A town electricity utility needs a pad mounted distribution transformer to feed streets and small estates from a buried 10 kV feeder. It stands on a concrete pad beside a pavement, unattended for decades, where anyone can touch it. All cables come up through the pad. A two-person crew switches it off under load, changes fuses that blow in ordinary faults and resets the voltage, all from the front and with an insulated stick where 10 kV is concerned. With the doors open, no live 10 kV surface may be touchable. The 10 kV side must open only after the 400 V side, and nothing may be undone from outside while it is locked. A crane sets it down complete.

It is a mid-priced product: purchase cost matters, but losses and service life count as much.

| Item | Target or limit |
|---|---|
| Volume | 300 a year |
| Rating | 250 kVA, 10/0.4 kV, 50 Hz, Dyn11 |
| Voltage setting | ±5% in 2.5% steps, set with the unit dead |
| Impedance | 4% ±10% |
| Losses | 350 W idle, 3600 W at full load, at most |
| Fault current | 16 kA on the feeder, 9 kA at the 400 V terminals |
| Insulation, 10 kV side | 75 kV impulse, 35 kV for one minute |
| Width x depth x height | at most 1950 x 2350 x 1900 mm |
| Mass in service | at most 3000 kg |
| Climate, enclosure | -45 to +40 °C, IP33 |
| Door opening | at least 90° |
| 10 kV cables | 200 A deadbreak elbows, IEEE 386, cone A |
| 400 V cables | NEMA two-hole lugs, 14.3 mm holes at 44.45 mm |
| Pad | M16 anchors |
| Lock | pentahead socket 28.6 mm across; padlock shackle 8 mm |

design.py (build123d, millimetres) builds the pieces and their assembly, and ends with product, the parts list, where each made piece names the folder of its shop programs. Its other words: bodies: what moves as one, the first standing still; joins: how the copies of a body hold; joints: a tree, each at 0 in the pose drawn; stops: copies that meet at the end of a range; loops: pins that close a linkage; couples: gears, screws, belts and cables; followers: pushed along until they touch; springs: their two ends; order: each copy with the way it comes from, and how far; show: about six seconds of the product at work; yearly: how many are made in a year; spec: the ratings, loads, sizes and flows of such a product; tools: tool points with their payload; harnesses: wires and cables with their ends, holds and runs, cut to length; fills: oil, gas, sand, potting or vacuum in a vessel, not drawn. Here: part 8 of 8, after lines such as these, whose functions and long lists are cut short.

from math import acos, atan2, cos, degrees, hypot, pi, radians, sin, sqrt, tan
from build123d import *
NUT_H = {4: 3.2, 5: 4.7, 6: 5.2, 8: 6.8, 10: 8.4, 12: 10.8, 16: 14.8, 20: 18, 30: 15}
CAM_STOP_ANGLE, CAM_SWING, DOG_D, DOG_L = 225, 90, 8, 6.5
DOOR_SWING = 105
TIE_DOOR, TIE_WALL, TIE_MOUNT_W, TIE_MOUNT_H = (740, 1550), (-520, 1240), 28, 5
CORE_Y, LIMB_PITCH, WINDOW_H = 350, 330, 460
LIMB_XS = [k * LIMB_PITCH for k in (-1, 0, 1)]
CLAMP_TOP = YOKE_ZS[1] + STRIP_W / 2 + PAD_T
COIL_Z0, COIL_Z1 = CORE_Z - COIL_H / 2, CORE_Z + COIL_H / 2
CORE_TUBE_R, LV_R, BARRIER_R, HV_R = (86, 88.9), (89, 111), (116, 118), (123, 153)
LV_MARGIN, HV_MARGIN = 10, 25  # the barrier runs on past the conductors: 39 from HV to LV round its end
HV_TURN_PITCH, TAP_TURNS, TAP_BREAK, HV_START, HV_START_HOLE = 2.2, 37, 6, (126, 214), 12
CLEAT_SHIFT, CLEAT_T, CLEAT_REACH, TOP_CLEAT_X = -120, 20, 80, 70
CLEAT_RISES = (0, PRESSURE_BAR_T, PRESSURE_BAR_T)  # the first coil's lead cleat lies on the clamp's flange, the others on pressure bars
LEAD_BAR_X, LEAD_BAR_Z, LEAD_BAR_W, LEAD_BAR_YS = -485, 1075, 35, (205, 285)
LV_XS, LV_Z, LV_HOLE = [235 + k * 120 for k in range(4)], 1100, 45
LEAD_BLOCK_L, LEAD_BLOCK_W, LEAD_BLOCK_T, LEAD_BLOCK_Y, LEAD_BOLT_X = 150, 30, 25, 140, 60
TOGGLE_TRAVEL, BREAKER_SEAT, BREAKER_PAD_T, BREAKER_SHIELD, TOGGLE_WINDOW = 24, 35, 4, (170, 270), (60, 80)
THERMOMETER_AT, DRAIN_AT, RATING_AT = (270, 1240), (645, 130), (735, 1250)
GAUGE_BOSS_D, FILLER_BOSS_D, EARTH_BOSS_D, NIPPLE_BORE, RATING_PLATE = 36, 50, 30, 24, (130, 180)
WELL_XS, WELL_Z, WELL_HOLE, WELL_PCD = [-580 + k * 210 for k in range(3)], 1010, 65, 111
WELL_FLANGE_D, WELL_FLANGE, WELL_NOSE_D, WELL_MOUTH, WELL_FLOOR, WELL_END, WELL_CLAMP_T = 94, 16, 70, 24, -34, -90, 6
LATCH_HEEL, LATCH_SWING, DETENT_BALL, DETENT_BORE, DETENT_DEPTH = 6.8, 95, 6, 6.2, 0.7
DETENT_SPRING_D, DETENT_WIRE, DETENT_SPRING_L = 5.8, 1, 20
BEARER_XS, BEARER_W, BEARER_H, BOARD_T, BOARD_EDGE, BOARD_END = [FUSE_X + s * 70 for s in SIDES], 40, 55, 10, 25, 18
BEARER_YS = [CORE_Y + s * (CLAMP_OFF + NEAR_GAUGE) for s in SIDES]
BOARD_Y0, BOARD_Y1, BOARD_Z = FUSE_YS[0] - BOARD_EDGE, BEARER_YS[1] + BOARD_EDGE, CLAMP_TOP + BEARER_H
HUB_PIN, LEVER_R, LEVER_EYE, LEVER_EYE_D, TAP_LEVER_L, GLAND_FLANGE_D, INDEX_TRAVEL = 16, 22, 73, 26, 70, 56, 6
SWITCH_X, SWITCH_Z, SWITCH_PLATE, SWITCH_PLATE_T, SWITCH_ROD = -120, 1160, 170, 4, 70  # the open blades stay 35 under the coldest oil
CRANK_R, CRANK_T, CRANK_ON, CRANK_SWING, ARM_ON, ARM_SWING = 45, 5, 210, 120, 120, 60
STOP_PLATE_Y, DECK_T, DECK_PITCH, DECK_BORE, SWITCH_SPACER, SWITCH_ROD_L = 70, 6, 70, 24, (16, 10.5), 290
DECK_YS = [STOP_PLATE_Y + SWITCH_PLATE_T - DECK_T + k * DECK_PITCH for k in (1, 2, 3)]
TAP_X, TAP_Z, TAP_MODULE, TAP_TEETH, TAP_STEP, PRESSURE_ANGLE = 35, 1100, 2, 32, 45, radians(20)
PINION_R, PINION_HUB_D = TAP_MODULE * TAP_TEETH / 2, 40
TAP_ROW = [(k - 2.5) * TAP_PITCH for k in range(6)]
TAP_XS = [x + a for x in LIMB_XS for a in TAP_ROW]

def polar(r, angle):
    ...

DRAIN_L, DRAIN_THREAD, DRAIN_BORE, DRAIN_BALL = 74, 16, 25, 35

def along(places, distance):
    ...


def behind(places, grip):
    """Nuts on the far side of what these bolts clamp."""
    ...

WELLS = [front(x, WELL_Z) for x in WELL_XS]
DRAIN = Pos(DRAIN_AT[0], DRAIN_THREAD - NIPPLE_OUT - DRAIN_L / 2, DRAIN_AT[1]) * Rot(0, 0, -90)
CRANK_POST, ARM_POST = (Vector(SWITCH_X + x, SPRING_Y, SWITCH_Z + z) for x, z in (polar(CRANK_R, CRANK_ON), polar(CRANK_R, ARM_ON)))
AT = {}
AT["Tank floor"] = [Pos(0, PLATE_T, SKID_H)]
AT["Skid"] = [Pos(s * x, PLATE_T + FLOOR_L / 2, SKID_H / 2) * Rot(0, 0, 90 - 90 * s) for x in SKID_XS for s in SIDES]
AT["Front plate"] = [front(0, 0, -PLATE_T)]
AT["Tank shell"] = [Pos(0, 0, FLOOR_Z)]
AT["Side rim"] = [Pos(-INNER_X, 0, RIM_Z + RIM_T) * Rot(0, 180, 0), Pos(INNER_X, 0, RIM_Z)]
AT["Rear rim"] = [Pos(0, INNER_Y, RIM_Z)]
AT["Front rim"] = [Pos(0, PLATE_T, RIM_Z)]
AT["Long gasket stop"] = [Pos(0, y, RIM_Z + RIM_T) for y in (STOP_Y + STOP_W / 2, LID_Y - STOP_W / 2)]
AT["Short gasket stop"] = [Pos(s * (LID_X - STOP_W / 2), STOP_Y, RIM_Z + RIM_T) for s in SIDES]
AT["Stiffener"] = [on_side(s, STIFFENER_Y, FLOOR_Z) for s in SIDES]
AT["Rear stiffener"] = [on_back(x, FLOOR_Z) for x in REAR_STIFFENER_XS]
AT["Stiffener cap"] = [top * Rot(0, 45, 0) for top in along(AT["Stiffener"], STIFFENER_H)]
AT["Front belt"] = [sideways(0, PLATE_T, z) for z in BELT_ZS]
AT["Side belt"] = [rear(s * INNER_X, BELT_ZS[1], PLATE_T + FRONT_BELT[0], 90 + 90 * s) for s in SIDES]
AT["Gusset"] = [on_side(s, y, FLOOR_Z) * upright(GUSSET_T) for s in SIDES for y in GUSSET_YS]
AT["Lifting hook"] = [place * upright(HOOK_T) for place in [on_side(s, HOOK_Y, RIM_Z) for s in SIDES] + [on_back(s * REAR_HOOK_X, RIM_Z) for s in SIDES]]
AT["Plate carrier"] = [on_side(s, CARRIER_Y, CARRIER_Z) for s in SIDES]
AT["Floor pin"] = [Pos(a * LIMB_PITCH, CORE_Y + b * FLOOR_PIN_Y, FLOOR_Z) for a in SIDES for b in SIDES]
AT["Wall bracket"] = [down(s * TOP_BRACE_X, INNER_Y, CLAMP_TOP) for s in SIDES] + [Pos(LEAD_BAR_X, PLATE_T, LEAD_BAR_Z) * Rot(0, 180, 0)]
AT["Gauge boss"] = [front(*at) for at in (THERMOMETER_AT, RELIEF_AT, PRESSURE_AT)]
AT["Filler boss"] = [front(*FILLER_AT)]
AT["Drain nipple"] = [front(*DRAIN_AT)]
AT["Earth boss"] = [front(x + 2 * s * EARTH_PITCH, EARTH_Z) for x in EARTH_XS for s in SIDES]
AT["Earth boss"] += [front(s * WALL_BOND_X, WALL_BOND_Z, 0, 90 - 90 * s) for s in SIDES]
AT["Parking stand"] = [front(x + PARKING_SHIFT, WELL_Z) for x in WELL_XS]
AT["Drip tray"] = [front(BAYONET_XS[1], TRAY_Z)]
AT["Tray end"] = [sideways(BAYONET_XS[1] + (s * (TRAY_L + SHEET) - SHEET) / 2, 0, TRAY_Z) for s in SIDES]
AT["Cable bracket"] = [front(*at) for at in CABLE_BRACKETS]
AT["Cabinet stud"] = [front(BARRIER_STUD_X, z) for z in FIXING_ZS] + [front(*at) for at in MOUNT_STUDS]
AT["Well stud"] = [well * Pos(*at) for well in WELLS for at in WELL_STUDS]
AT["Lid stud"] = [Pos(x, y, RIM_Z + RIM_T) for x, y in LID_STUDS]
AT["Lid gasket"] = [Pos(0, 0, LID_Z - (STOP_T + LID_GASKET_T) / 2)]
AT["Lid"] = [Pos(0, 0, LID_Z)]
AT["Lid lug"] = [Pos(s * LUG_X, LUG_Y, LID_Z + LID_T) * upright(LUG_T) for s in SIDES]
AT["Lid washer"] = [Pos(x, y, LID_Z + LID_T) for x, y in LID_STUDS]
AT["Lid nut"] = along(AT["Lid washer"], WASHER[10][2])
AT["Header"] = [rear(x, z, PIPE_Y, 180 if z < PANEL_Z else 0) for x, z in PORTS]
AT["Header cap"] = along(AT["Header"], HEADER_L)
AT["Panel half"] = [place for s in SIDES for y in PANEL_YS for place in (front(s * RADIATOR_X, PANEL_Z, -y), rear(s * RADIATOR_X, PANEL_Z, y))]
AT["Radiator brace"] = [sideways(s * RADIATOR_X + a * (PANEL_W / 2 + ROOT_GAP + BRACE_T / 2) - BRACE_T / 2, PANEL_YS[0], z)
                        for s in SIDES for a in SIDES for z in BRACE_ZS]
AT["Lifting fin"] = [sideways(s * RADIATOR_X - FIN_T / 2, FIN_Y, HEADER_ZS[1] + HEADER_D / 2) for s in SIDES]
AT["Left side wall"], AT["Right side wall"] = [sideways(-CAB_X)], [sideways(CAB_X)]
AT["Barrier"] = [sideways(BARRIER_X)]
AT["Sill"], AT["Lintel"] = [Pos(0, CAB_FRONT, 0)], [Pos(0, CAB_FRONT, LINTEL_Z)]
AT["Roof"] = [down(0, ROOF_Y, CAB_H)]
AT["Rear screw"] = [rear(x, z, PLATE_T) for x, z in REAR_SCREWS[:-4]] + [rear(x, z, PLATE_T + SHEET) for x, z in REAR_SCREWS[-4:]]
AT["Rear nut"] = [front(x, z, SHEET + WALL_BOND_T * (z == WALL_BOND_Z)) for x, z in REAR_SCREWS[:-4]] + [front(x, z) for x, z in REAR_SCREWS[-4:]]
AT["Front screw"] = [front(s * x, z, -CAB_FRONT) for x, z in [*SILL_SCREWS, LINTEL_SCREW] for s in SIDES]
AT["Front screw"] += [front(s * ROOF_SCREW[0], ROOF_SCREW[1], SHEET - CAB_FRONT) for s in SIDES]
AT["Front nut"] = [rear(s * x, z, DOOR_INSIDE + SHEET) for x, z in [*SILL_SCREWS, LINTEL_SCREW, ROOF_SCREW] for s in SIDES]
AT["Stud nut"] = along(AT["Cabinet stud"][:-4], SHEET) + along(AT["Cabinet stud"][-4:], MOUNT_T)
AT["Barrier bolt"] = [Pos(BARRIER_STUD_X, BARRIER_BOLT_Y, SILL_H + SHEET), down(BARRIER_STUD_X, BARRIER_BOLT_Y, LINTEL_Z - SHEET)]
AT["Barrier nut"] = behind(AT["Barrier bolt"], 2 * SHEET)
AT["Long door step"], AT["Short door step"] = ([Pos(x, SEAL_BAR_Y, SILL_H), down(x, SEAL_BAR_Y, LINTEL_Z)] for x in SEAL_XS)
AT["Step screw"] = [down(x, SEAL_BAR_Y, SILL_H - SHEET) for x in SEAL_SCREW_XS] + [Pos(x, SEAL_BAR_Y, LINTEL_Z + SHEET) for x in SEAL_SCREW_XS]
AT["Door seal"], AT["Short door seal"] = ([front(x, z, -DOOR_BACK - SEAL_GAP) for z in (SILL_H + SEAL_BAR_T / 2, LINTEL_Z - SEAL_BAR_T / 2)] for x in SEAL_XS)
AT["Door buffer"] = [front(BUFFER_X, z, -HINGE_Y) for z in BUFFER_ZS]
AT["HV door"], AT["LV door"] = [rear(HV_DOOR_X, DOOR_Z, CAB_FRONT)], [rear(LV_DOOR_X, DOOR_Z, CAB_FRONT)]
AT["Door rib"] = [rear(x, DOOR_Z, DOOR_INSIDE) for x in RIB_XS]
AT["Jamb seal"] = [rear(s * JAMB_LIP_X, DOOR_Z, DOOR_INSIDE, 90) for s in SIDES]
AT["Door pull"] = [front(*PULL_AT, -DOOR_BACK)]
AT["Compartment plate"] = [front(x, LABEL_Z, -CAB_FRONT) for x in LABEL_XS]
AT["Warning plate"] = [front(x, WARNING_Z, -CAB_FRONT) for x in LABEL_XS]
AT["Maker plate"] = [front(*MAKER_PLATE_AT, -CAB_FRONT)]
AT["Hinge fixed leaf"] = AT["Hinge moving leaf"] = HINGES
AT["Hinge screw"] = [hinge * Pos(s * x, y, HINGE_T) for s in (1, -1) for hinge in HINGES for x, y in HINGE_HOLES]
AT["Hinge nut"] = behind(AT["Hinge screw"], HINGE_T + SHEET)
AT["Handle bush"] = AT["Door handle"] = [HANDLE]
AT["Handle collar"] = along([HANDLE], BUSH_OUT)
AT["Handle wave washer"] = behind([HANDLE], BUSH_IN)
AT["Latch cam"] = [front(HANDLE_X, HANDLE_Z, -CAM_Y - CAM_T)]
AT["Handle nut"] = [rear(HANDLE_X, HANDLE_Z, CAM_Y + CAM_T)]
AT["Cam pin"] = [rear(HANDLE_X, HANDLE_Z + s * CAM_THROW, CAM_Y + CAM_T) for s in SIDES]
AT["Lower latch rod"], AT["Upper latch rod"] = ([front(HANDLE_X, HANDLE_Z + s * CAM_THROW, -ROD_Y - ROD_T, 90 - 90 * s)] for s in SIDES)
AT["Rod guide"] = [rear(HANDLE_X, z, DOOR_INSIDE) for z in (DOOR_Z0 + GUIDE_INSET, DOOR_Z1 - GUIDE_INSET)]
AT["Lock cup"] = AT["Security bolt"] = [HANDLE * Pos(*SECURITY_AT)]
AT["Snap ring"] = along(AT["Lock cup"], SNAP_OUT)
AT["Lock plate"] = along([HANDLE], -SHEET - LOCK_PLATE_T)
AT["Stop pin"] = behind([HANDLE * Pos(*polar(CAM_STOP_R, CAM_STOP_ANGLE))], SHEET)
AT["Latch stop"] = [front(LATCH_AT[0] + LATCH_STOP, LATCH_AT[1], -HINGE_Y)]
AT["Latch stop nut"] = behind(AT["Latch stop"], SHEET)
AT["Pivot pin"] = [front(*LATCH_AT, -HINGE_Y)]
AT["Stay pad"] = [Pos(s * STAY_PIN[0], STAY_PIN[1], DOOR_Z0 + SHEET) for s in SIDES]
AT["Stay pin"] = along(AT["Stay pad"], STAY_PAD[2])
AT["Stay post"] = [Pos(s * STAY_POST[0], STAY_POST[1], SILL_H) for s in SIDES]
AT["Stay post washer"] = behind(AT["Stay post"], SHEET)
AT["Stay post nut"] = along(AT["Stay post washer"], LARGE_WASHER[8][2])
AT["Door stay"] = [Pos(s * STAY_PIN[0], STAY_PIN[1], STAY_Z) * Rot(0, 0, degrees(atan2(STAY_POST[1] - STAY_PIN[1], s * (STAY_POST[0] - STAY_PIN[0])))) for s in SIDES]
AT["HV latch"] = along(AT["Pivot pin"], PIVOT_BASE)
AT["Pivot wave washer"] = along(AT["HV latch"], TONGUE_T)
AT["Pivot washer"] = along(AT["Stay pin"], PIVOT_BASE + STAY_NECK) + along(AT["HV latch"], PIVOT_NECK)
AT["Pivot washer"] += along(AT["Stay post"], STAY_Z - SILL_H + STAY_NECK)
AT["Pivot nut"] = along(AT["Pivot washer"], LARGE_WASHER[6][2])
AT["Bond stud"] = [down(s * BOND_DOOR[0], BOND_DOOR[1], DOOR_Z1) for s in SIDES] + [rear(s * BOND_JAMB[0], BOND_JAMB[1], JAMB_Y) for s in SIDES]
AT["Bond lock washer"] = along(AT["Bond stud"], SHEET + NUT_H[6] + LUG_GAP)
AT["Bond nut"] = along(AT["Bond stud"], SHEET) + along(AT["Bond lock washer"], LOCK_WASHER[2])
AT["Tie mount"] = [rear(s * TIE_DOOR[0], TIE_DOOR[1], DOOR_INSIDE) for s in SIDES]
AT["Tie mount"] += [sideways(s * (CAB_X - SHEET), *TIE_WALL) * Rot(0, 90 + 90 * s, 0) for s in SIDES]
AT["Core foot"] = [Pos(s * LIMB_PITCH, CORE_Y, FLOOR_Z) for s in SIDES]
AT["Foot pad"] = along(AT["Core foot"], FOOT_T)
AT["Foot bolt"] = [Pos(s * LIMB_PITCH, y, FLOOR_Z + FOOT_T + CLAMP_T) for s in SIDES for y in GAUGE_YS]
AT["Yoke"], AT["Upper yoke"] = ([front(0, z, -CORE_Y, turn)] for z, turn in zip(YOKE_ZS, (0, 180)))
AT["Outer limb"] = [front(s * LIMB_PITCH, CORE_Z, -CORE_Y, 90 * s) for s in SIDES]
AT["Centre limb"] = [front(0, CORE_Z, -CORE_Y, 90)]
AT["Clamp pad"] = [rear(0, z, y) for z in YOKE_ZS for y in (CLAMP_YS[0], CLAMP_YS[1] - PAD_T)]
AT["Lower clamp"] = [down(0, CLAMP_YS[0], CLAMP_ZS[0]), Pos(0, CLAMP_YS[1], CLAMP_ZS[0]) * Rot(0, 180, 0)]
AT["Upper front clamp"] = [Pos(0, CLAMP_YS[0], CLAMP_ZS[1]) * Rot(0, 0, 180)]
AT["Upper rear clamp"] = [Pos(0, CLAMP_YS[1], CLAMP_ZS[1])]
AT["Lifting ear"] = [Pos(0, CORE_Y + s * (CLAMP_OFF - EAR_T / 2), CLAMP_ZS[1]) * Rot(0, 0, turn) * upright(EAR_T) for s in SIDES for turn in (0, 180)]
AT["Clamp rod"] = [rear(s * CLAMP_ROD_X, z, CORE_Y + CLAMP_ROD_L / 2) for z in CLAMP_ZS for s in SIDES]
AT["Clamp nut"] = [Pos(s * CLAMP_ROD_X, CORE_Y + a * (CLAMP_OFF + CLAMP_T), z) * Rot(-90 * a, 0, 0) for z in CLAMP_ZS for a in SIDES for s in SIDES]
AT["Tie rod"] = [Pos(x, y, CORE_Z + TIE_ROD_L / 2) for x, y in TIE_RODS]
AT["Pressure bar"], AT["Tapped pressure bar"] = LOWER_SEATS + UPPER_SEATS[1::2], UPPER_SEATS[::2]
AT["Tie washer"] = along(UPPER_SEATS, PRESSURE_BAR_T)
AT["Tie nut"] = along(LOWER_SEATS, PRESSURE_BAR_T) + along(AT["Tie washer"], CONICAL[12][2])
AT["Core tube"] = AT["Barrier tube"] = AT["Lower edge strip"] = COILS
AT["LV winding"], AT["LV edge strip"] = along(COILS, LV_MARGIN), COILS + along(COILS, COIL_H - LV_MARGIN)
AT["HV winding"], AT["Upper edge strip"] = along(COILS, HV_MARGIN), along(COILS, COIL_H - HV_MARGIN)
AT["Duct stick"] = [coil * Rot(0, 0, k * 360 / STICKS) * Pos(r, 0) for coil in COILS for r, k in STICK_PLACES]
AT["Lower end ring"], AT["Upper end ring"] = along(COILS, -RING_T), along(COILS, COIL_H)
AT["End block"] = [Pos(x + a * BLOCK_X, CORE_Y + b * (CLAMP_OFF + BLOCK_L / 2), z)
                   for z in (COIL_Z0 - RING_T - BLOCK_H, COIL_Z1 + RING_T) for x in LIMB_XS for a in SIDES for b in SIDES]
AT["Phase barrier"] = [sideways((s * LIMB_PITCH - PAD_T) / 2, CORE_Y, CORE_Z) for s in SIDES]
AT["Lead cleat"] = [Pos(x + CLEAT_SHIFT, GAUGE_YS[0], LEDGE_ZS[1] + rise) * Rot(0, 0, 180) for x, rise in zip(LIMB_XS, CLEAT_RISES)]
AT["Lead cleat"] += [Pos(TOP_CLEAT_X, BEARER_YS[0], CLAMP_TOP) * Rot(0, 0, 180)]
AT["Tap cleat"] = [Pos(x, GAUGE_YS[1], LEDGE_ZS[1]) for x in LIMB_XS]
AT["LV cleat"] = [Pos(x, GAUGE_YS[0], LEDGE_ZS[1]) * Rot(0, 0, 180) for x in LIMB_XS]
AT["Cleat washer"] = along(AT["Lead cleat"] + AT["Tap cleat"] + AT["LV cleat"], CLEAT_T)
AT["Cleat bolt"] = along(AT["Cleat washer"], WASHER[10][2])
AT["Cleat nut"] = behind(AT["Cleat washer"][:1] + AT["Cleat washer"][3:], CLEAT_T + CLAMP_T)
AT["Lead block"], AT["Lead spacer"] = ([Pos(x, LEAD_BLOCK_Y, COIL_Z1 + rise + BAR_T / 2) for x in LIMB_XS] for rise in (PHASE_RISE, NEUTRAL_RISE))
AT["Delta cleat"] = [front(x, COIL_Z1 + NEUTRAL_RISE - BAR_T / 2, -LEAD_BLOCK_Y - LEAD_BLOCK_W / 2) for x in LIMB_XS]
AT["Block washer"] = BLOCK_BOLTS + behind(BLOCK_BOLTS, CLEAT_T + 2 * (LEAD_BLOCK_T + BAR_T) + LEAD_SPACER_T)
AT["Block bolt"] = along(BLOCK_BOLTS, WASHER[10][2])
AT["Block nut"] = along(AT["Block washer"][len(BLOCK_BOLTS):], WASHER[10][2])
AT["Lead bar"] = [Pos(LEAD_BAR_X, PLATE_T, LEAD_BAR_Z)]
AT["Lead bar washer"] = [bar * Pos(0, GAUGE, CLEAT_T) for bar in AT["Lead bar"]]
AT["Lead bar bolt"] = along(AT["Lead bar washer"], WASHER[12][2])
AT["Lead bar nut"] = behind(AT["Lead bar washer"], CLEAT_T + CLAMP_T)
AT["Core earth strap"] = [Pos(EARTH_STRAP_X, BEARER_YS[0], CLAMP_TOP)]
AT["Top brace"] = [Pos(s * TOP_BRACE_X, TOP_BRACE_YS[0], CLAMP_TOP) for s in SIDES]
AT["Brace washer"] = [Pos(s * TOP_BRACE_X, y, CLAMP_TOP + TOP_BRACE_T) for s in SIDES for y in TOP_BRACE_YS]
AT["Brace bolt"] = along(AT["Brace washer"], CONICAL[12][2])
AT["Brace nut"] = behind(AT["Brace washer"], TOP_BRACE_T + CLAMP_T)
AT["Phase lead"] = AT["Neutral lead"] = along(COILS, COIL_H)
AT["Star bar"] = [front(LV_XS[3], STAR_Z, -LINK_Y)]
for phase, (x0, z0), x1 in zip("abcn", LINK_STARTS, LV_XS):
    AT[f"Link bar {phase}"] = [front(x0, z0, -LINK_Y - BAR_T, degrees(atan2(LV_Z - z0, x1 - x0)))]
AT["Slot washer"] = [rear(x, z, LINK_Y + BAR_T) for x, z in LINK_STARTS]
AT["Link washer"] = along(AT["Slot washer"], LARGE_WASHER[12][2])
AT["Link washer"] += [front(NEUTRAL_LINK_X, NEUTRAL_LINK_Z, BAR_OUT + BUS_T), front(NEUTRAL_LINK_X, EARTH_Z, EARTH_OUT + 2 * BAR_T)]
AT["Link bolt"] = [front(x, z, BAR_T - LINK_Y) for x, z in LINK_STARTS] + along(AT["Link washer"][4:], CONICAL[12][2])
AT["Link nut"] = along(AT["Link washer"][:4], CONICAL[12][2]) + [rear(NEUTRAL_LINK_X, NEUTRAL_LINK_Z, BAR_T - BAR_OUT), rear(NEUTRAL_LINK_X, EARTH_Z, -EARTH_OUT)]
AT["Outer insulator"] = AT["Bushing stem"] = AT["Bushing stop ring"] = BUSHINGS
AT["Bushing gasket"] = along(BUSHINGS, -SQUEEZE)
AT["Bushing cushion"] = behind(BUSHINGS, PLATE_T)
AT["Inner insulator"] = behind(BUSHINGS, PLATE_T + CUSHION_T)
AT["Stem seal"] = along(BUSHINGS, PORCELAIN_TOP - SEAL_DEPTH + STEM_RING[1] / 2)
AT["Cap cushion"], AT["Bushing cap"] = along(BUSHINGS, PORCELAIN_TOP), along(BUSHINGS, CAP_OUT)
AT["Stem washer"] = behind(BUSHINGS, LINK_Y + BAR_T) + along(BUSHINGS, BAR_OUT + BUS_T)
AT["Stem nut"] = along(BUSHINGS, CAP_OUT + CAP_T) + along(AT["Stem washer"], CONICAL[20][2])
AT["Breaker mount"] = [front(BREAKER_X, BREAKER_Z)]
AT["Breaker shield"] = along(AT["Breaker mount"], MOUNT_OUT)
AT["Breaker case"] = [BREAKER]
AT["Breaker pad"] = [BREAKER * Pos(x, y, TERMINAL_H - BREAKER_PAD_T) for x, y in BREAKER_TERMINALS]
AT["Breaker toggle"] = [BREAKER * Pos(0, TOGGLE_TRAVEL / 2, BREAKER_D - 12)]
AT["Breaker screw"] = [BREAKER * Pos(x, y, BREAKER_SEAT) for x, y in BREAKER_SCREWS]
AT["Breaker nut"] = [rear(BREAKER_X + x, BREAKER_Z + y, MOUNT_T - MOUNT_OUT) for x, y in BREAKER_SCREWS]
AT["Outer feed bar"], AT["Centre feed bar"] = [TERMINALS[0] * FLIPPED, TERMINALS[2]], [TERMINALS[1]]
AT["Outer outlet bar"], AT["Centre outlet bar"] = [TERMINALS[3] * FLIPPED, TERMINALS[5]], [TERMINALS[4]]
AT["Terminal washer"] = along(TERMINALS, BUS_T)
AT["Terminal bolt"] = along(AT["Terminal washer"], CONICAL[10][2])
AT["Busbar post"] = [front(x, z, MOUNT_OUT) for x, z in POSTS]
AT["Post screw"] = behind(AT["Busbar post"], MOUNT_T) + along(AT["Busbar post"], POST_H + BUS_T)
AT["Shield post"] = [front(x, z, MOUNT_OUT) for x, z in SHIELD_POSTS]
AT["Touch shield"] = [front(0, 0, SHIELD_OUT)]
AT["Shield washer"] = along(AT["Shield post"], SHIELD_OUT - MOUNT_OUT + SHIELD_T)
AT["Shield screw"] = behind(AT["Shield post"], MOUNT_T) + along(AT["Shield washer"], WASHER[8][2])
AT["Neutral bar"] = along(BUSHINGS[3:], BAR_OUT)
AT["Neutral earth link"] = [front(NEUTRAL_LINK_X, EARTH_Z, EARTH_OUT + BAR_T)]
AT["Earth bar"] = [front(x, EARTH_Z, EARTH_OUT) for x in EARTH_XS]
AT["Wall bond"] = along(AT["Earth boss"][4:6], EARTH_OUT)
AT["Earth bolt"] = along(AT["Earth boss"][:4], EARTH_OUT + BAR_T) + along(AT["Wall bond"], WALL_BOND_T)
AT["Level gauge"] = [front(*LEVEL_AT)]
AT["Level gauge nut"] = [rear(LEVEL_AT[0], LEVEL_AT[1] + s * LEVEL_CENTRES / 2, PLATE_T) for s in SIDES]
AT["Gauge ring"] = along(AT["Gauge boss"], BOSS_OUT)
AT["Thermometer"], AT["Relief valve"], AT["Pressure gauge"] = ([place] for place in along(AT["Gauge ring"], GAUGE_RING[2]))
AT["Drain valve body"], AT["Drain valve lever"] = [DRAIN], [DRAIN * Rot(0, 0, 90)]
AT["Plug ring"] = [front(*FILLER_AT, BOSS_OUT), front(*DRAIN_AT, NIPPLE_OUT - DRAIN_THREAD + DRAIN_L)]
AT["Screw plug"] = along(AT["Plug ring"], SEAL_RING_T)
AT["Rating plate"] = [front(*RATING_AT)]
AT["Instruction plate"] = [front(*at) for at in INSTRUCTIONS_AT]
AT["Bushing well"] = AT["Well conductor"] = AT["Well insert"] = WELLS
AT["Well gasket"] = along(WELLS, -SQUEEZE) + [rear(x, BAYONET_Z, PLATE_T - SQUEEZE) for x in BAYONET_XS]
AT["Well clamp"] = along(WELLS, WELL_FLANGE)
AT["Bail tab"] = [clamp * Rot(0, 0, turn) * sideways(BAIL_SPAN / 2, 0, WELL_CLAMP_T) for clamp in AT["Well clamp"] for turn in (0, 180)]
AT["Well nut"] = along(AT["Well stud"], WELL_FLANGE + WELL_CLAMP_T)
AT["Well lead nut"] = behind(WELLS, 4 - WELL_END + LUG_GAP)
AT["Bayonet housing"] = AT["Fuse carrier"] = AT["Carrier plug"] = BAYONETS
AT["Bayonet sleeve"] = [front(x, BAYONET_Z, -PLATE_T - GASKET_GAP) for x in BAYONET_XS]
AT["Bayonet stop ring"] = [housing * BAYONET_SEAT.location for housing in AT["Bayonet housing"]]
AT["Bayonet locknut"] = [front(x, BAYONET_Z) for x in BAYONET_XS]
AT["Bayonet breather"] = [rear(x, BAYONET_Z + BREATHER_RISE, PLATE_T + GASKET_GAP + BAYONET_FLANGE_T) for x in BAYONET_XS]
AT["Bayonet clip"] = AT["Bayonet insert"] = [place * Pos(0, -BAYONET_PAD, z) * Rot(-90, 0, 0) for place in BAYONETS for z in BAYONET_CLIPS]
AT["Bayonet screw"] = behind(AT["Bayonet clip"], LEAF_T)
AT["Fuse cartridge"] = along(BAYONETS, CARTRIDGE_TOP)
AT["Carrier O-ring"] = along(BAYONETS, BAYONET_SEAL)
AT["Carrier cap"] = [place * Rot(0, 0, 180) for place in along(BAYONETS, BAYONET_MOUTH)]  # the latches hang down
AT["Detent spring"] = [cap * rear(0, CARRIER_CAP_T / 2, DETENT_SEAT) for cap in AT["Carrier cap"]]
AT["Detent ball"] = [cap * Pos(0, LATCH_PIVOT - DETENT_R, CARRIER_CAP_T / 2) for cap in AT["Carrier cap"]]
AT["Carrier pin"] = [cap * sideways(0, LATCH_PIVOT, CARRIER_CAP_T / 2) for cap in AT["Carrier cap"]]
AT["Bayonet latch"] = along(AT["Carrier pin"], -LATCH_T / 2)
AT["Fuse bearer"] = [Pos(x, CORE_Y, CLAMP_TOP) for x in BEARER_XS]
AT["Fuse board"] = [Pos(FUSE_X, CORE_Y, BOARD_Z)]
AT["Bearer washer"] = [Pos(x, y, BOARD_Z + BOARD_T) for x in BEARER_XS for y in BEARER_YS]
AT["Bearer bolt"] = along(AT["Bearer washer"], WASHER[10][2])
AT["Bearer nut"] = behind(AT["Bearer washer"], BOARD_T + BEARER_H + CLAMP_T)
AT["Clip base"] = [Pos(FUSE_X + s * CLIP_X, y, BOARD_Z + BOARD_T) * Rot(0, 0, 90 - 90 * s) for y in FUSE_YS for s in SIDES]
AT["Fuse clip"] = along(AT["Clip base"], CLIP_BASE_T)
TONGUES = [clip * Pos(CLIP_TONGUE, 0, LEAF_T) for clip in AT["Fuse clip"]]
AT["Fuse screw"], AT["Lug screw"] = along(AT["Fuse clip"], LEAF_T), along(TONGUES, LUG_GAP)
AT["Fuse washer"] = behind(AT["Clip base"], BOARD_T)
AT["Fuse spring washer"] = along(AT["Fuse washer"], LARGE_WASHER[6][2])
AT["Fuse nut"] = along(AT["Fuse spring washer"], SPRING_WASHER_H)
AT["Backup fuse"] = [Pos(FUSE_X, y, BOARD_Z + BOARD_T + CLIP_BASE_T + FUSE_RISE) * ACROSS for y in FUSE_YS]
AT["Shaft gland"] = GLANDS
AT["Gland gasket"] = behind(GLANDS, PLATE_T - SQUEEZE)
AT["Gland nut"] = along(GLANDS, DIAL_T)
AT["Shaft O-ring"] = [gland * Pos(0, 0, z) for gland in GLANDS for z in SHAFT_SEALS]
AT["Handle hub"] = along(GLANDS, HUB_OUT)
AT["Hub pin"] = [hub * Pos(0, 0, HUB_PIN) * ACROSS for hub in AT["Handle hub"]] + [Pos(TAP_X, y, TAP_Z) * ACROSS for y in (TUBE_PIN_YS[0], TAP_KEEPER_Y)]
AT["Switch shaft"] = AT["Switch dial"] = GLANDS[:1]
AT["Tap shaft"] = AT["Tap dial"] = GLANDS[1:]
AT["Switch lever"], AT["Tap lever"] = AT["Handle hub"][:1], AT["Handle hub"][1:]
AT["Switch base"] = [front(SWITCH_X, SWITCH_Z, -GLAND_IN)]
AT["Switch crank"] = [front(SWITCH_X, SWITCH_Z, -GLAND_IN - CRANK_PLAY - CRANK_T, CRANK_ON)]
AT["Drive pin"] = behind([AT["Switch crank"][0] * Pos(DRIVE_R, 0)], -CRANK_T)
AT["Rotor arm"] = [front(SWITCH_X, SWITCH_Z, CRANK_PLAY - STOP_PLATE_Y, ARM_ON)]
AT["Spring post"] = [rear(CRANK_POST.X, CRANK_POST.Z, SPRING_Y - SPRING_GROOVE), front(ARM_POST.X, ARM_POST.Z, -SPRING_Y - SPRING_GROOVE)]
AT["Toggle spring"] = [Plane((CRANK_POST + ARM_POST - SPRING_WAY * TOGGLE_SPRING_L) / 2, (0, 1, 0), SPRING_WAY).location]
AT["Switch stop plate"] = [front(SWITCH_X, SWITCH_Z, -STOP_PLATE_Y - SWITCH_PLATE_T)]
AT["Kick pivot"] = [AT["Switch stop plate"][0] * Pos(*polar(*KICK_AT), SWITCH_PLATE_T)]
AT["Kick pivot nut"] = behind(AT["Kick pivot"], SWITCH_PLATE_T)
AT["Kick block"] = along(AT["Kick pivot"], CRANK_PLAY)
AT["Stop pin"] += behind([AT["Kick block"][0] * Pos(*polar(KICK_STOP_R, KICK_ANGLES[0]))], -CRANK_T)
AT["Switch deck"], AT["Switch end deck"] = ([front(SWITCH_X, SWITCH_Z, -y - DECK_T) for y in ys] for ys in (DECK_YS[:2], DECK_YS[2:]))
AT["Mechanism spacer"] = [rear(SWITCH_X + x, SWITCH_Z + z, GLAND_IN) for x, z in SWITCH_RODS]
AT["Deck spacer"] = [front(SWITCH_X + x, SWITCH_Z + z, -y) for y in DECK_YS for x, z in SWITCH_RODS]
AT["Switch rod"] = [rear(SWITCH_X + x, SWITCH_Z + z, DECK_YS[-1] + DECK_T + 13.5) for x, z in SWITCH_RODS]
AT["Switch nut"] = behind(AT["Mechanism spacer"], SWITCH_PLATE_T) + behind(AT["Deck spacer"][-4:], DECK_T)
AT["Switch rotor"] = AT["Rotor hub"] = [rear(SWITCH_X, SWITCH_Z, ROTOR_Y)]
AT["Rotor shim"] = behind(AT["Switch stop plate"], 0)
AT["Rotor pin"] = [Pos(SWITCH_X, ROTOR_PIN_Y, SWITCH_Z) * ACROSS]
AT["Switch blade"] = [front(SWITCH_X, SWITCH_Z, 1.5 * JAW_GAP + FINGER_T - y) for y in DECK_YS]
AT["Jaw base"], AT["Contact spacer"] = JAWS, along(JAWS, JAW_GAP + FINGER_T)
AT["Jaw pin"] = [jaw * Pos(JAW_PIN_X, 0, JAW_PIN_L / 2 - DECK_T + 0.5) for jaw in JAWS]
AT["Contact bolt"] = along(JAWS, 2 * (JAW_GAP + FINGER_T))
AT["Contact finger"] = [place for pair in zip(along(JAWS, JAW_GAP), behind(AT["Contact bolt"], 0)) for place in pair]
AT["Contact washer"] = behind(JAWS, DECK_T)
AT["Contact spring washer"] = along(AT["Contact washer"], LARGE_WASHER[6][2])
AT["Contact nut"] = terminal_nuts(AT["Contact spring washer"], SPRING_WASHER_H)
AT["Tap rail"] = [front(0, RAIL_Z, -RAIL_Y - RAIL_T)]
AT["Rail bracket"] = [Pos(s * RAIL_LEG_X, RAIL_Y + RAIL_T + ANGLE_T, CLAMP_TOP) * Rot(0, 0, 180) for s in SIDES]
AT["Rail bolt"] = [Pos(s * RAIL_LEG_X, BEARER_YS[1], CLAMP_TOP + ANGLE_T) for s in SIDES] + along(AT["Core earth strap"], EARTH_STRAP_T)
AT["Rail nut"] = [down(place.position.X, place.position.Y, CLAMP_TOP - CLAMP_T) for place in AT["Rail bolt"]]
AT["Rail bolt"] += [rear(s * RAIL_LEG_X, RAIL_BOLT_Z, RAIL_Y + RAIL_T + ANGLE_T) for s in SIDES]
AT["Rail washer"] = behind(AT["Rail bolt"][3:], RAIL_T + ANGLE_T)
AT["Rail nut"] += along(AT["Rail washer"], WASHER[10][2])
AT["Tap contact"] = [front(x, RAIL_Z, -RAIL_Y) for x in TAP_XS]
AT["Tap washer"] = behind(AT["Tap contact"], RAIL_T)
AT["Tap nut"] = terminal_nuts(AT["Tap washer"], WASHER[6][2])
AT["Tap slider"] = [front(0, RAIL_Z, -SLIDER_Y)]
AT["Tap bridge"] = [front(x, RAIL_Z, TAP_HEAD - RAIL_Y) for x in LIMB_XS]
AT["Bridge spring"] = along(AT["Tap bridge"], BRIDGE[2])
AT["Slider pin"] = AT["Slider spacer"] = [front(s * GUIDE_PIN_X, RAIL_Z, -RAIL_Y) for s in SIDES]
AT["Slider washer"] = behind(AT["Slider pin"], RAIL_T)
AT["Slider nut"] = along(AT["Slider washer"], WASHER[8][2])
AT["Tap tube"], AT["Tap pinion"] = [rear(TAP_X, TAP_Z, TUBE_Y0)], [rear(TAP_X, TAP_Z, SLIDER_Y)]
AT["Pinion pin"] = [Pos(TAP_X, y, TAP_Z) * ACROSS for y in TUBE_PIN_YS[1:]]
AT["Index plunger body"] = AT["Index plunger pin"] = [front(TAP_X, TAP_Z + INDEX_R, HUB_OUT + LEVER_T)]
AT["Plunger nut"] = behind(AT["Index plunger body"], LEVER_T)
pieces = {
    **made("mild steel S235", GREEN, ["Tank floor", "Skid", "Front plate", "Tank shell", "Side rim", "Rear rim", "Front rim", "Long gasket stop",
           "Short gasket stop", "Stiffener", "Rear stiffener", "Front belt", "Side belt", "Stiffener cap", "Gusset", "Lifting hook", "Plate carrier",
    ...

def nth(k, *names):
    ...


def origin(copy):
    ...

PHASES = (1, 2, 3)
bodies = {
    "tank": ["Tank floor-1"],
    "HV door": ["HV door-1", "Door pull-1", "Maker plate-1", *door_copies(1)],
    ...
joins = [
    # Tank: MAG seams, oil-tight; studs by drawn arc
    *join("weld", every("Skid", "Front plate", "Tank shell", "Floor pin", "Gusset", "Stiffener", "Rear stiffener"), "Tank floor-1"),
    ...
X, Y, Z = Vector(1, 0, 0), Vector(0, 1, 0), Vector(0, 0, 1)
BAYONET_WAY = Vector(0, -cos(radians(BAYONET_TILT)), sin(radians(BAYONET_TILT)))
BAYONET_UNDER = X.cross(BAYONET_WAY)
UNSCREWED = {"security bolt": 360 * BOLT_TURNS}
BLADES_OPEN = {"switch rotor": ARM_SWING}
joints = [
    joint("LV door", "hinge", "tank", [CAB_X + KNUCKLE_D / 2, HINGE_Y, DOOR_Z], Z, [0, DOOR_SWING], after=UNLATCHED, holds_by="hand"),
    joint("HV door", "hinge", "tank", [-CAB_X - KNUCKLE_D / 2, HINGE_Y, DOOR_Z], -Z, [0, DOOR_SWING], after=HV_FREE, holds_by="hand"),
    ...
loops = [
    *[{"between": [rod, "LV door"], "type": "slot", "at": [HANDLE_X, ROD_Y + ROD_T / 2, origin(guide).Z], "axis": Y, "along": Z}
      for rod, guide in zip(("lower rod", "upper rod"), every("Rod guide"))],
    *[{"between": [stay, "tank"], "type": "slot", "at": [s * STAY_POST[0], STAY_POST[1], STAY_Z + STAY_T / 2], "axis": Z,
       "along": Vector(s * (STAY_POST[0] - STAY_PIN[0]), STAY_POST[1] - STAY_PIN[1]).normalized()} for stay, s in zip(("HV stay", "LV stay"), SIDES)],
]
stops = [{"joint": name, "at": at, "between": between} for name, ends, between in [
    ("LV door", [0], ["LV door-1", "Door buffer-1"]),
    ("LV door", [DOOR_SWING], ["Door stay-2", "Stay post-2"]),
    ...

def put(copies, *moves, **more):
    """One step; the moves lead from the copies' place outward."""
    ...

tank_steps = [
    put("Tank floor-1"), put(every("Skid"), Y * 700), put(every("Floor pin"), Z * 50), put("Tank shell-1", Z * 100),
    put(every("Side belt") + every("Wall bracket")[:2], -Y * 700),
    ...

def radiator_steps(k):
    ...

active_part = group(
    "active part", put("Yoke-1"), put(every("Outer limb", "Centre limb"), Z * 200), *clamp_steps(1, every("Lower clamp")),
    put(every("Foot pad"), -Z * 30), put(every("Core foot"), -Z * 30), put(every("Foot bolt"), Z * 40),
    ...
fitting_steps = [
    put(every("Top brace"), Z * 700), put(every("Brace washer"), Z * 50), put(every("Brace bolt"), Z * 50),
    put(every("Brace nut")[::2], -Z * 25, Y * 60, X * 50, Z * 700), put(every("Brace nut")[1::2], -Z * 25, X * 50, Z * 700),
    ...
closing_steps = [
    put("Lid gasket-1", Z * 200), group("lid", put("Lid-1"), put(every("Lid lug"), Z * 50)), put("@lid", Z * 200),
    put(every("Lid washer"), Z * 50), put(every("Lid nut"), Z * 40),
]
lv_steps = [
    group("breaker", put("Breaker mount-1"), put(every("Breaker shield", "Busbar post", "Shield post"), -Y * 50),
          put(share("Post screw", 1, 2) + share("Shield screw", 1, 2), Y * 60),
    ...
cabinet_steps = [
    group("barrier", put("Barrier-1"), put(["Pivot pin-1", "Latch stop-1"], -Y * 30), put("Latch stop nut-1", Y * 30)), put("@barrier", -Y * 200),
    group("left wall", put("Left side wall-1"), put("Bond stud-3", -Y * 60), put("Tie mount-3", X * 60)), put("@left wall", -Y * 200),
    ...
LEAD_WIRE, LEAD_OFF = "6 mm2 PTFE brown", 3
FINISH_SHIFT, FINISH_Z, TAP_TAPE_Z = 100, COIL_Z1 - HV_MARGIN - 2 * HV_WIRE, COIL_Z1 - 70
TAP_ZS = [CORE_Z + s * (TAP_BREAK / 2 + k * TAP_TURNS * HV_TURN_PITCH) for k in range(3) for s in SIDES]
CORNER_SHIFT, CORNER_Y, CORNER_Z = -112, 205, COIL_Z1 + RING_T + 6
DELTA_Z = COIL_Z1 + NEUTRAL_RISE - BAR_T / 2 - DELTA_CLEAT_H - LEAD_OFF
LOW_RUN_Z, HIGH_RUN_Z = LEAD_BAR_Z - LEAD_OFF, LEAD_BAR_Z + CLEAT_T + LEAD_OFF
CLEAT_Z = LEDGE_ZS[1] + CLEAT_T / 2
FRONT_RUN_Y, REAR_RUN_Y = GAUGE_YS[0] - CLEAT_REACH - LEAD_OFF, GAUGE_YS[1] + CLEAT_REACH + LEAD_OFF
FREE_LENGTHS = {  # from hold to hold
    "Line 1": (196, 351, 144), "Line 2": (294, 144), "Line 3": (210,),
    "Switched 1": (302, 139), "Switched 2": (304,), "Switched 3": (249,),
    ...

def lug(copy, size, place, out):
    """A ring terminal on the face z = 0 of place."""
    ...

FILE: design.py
def on_nut(name, k):
    return AT[name][k] * Pos(0, 0, NUT_H[6])


def well_lug(k):
    return lug(f"Well conductor-{k}", 10, behind(WELLS, 4 - WELL_END)[k - 1], Z)


def switch_lug(k, load):
    n = 2 * (4 - k) - load
    return lug(f"Contact bolt-{n}", 6, on_nut("Contact nut", n - 1), -X if load else -X - Z * 2)


def bayonet_lug(k, load):
    n = 2 * k - 1 + load
    return lug(f"Bayonet screw-{n}", 6, AT["Bayonet screw"][n - 1], -X if load else X)


def fuse_lug(k, load, out):
    n = 2 * k - 1 + load
    return lug(f"Lug screw-{n}", 6, TONGUES[n - 1], out)


def coil_end(k, spoke, z, out):
    """The winding's wire is brought out here and brazed to the lead."""
    return {"on": f"HV winding-{k}", "by": "solder", "at": Vector(LIMB_XS[k - 1], CORE_Y, z) + spoke, "out": out.normalized()}  # brazed


def outer_spoke(shift, side):
    return Vector(shift, side * sqrt(HV_R[1] ** 2 - shift ** 2))


def tape(copy, at, way):
    return {"by": "tape", "on": copy, "at": at, "along": way}


def on_bar(n, z):
    return tape("Lead bar-1", [LEAD_BAR_X, LEAD_BAR_YS[n], z], X)


def run(name, a, b, way, holds):
    """One wire in a crepe-paper sleeve, dressed by hand along points and tapes; the tapes are added to holds."""
    lengths = iter(FREE_LENGTHS[name])
    via = [a, next(lengths)]
    for item in way:
        if isinstance(item, dict):
            holds[f"tape {len(holds) + 1}"] = item
            via += [f"tape {len(holds)}", next(lengths)]
        else:
            via.append(item)
    return {"via": [*via, b], "dressed": True, "cover": "brown sleeve"}


def lead(name, after, amps, start, finish, *way):
    holds = {}
    return {"name": name, "after": after, "ends": {"a": start, "b": finish}, "holds": holds,
            "runs": [run(name, "a", "b", way, holds)], "wires": [[name, "a.1", "b.1", LEAD_WIRE, amps]]}


def line_lead(k, *way):
    return lead(f"Line {k}", "@switch", 14.4, well_lug(k), switch_lug(k, False), [WELL_XS[k - 1], 108, WELL_Z + 48], *way)


def under_deck(deck, y):
    return tape(deck, [SWITCH_X - 40, y + DECK_T / 2, SWITCH_Z - SWITCH_PLATE / 2 - LEAD_OFF], X), [SWITCH_X + 5, y + 16, SWITCH_Z - SWITCH_PLATE / 2]


def switch_lead(k, *way):
    return lead(f"Switched {k}", "Bayonet locknut-3", 14.4, switch_lug(k, True), bayonet_lug(k, False), *way)


def fuse_lead(k, *way):
    return lead(f"Fused {k}", "Bayonet locknut-3", 14.4, bayonet_lug(k, True), fuse_lug(k, False, -X), *way)


def delta_corner(k, out, feed_way, link_way):
    """A crimped sleeve joins the lead from a backup fuse to the start of its coil and to the finish of the coil before it."""
    x, net, holds = LIMB_XS[k - 1], f"Corner {k}", {}
    start, finish = Vector(polar(*HV_START)), outer_spoke(FINISH_SHIFT, -1)
    ends = {"fuse": fuse_lug(k, True, out), "finish": coil_end(PHASES[k - 2], finish, FINISH_Z, finish),
            "start": {**coil_end(k, start, COIL_Z1 - HV_MARGIN, Z), "after": f"HV winding-{k}"},  # the winder brings it out
            "sleeve": {"by": "splice", "at": [x + CORNER_SHIFT, CORNER_Y, CORNER_Z], "along": Y}}
    runs = [run(f"Feed {k}", "fuse", "sleeve", [*feed_way, tape(f"Lead cleat-{k}", [x + CLEAT_SHIFT, FRONT_RUN_Y, CLEAT_Z + CLEAT_RISES[k - 1]], Z),
                                                [x + CORNER_SHIFT, FRONT_RUN_Y + 10, CORNER_Z + 8]], holds),
            run("Coil start", "start", "sleeve", [[x + start.X, CORE_Y + start.Y, CORNER_Z]], holds),
            run(f"Delta {k}", "finish", "sleeve", [*link_way, [x + CORNER_SHIFT - 5, FRONT_RUN_Y + 10, CORNER_Z - 10]], holds)]
    return {"name": net, "after": "Rail nut-5", "ends": ends, "holds": holds, "runs": runs,
            "wires": [[net, f"{end}.1", "sleeve.1", LEAD_WIRE, amps] for end, amps in (("fuse", 14.4), ("start", 8.3), ("finish", 8.3))]}


def short_link(x):
    return [[x + 125, 190, FINISH_Z], [x + 170, FRONT_RUN_Y, FINISH_Z + 10]]


LONG_LINK = [[450, 195, FINISH_Z - 10], [425, LEAD_BLOCK_Y + 5, DELTA_Z],
             *[tape(f"Delta cleat-{k}", [LIMB_XS[k - 1], LEAD_BLOCK_Y, DELTA_Z], X) for k in PHASES[::-1]], [-430, LEAD_BLOCK_Y, DELTA_Z]]


def tap_lead(n):
    """The long ones are taped to their own layer, which lies within 1 kV of them."""
    k, x, z, spoke = n // 6 + 1, TAP_XS[n], TAP_ZS[n % 6], outer_spoke(TAP_ROW[n % 6], 1)
    out = spoke.normalized()
    on_coil = [tape(f"HV winding-{k}", Vector(LIMB_XS[k - 1], CORE_Y, TAP_TAPE_Z) + spoke + out * LEAD_OFF, Z)] if z < TAP_ZS[3] else []
    return lead(f"Tap {k}{n % 6 + 1}", "Rail nut-5", 8.3, lug(f"Tap contact-{n + 1}", 6, on_nut("Tap nut", n), -Z), coil_end(k, spoke, z, out + Z),
                [x, REAR_RUN_Y - 10, CLAMP_TOP + 30], tape(f"Tap cleat-{k}", [x, REAR_RUN_Y, CLEAT_Z], Z), *on_coil)


def tie(k):
    return {"tie": f"Tie mount-{k}", "at": along(AT["Tie mount"], TIE_MOUNT_H + LEAD_OFF)[k - 1].position, "along": Z}


def door_bond(k, s):
    """Tied to door and wall, with a free loop across the hinge."""
    return {"name": f"Door bond {k}", "after": "Bond nut-8", "holds": {"door tie": tie(k), "wall tie": tie(k + 2)},
            "ends": {"door": lug(f"Bond stud-{k}", 6, on_nut("Bond nut", k - 1), -X * s), "wall": lug(f"Bond stud-{k + 2}", 6, on_nut("Bond nut", k + 1), Z)},
            "runs": [["door", 72, "door tie", 420, [s * TIE_DOOR[0], TIE_WALL[0], (TIE_DOOR[1] + TIE_WALL[1]) / 2], "wall tie", 90, "wall"]],
            "wires": [["PE", "door.1", "wall.1", "6 mm2 flex green-yellow"]]}


harnesses = [
    line_lead(1, [-555, 190, LOW_RUN_Z], on_bar(0, LOW_RUN_Z), [-290, 205, LOW_RUN_Z + 3], [-205, 276, LOW_RUN_Z], *under_deck("Switch end deck-1", DECK_YS[2])),
    line_lead(2, [-345, 155, LOW_RUN_Z], [-255, 160, LOW_RUN_Z], [-195, 207, LOW_RUN_Z], *under_deck("Switch deck-2", DECK_YS[1])),
    line_lead(3, [-140, 138, 1060], [-105, 155, 1068]),
    switch_lead(1, [-235, 291, 1150], [-290, 285, HIGH_RUN_Z + 5], on_bar(1, HIGH_RUN_Z), [-520, 288, 1105], [-530, 322, 1172]),
    switch_lead(2, [-375, 225, 1160], [-392, 322, 1176]),
    switch_lead(3, [-240, 156, 1175], [-262, 205, 1203], [-268, 320, 1185]),
    fuse_lead(1, [-618, 405, 1130], [-620, 300, 1065], [-612, 220, 1020], [-570, 205, 992]),
    fuse_lead(2, [-500, 405, 1135], [-562, 340, 1065], [-560, 297, 1005]),
    fuse_lead(3, [-360, 410, 1125], [-410, 400, 1075], [-500, 392, 1055], [-545, 386, 1005]),
    delta_corner(1, -Y, [[-97, FRONT_RUN_Y, 990], [-160, FRONT_RUN_Y, 950], [-190, 174, 945],
                         tape("Fuse bearer-2", [BEARER_XS[1], BOARD_Y0 - LEAD_OFF, 945], X), [-400, 170, 940]], LONG_LINK),
    delta_corner(2, X, [[-45, 270, 982], [-40, 190, 960], [-90, FRONT_RUN_Y, 880]], short_link(LIMB_XS[0])),
    delta_corner(3, X, [[-15, 360, 985], [20, 210, 950], tape("Lead cleat-4", [TOP_CLEAT_X, BEARER_YS[0] - CLEAT_REACH + 7, CLAMP_TOP + CLEAT_T + LEAD_OFF], X),
                        [130, 173, 938], [200, 160, 905]], short_link(LIMB_XS[1])),
    *[tap_lead(n) for n in range(len(TAP_XS))],
    door_bond(1, -1), door_bond(2, 1),
]


product = {
    "name": "Three-phase pad-mounted distribution transformer 250 kVA",
    "yearly": 300,
    "pieces": pieces,
    "bodies": bodies,
    "joins": joins,
    "joints": joints,
    "loops": loops,
    "stops": stops,
    "couples": [{"follows": "tap slider", "drive": "tap handle", "ratio": radians(PINION_R), "between": ["Tap slider-1", "Tap pinion-1"]}],

    "followers": [{"joint": "kick block", "between": ["Kick block-1", "Drive pin-1"], "toward": -1},  # it falls back by its weight
                  *[{"joint": f"latch detent {k}", "between": nth(k, "Detent ball", "Bayonet latch"), "toward": -1} for k in PHASES]],
    "springs": [{"copy": "Toggle spring-1", "from": ["switch handle", CRANK_POST], "to": ["switch rotor", ARM_POST]},
                *[{"copy": f"Detent spring-{k}", "from": [f"bayonet {k}", origin(f"Detent spring-{k}")],
                   "to": [f"latch detent {k}", origin(f"Detent spring-{k}") + BAYONET_UNDER * DETENT_SPRING_L]} for k in PHASES]],
    "harnesses": harnesses,
    "order": [*tank_steps, *radiator_steps(1), *radiator_steps(2), active_part, put("@active part", Z * 40, Y * 10, Z * 1600), *fitting_steps, *closing_steps, *lv_steps, *cabinet_steps],
    "fills": [{"in": "Tank floor-1", "of": "mineral oil", "litres": 910}],
    "show": [
        {"move": UNSCREWED, "seconds": 0.5},
        {"move": {"door handle": CAM_SWING}, "seconds": 0.5},
        {"move": {"LV door": DOOR_SWING}, "seconds": 1},
        {"move": {"HV latch": 90, "breaker toggle": TOGGLE_TRAVEL}, "seconds": 0.4},
        {"move": {"HV door": DOOR_SWING}, "seconds": 1},
        {"move": {"switch handle": 95}, "seconds": 0.5},
        {"move": {"switch handle": CRANK_SWING, **BLADES_OPEN}, "seconds": 0.2},
        {"move": {"index pin": INDEX_TRAVEL, "bayonet latch 3": LATCH_SWING}, "seconds": 0.4},
        {"move": {"tap handle": 2 * TAP_STEP, "bayonet 3.turn": 90, "bayonet 3.slide": 150}, "seconds": 1},
        {"move": {"index pin": 0}, "seconds": 0.3},
    ],
    "spec": {
        "grams": 2410000,
        "volts": 10000, "amps": 14.4, "hz": 50, "ka": 16, "bil_kv": 75, "watts_lost": 3490, "cooling": "ONAN", "use": "outdoor", "celsius": [-45, 40],
        "ip": "IP33",
        "mates": [
            ["Bushing well-2", "bushing well", [WELL_XS[1], 0, WELL_Z], -Y],
            ["Front plate-1", "tank hole 1/630", [LV_XS[1], 0, LV_Z], -Y],
            ["Outer insulator-1", "bushing 1/630"],
            ["Well insert-1", "cone A"],
            ["Centre outlet bar-1", "NEMA pad 2"],
            ["Backup fuse-1", "HV fuse 292"],
            ["Fuse clip-1", "HV clips 292", origin("Backup fuse-1"), X],
        ],
        "loads": [{"in": "Tank shell-1", "bar": 0.35}],
        "flows": [{"of": "mineral oil", "bar": 0.45, "bore": NIPPLE_BORE, "open": {"drain valve": 90}, "shut": {"drain valve": 0},
                   "in": [DRAIN_AT[0], -5, DRAIN_AT[1]], "out": DRAIN.position - Y * (DRAIN_L / 2 - DRAIN_THREAD - 1)}],
        "swap": {"pull": BAYONET_WAY, "grip": "Bayonet latch-1", "release": "bayonet latch 1", "live": False, "tools": True},
    },
}
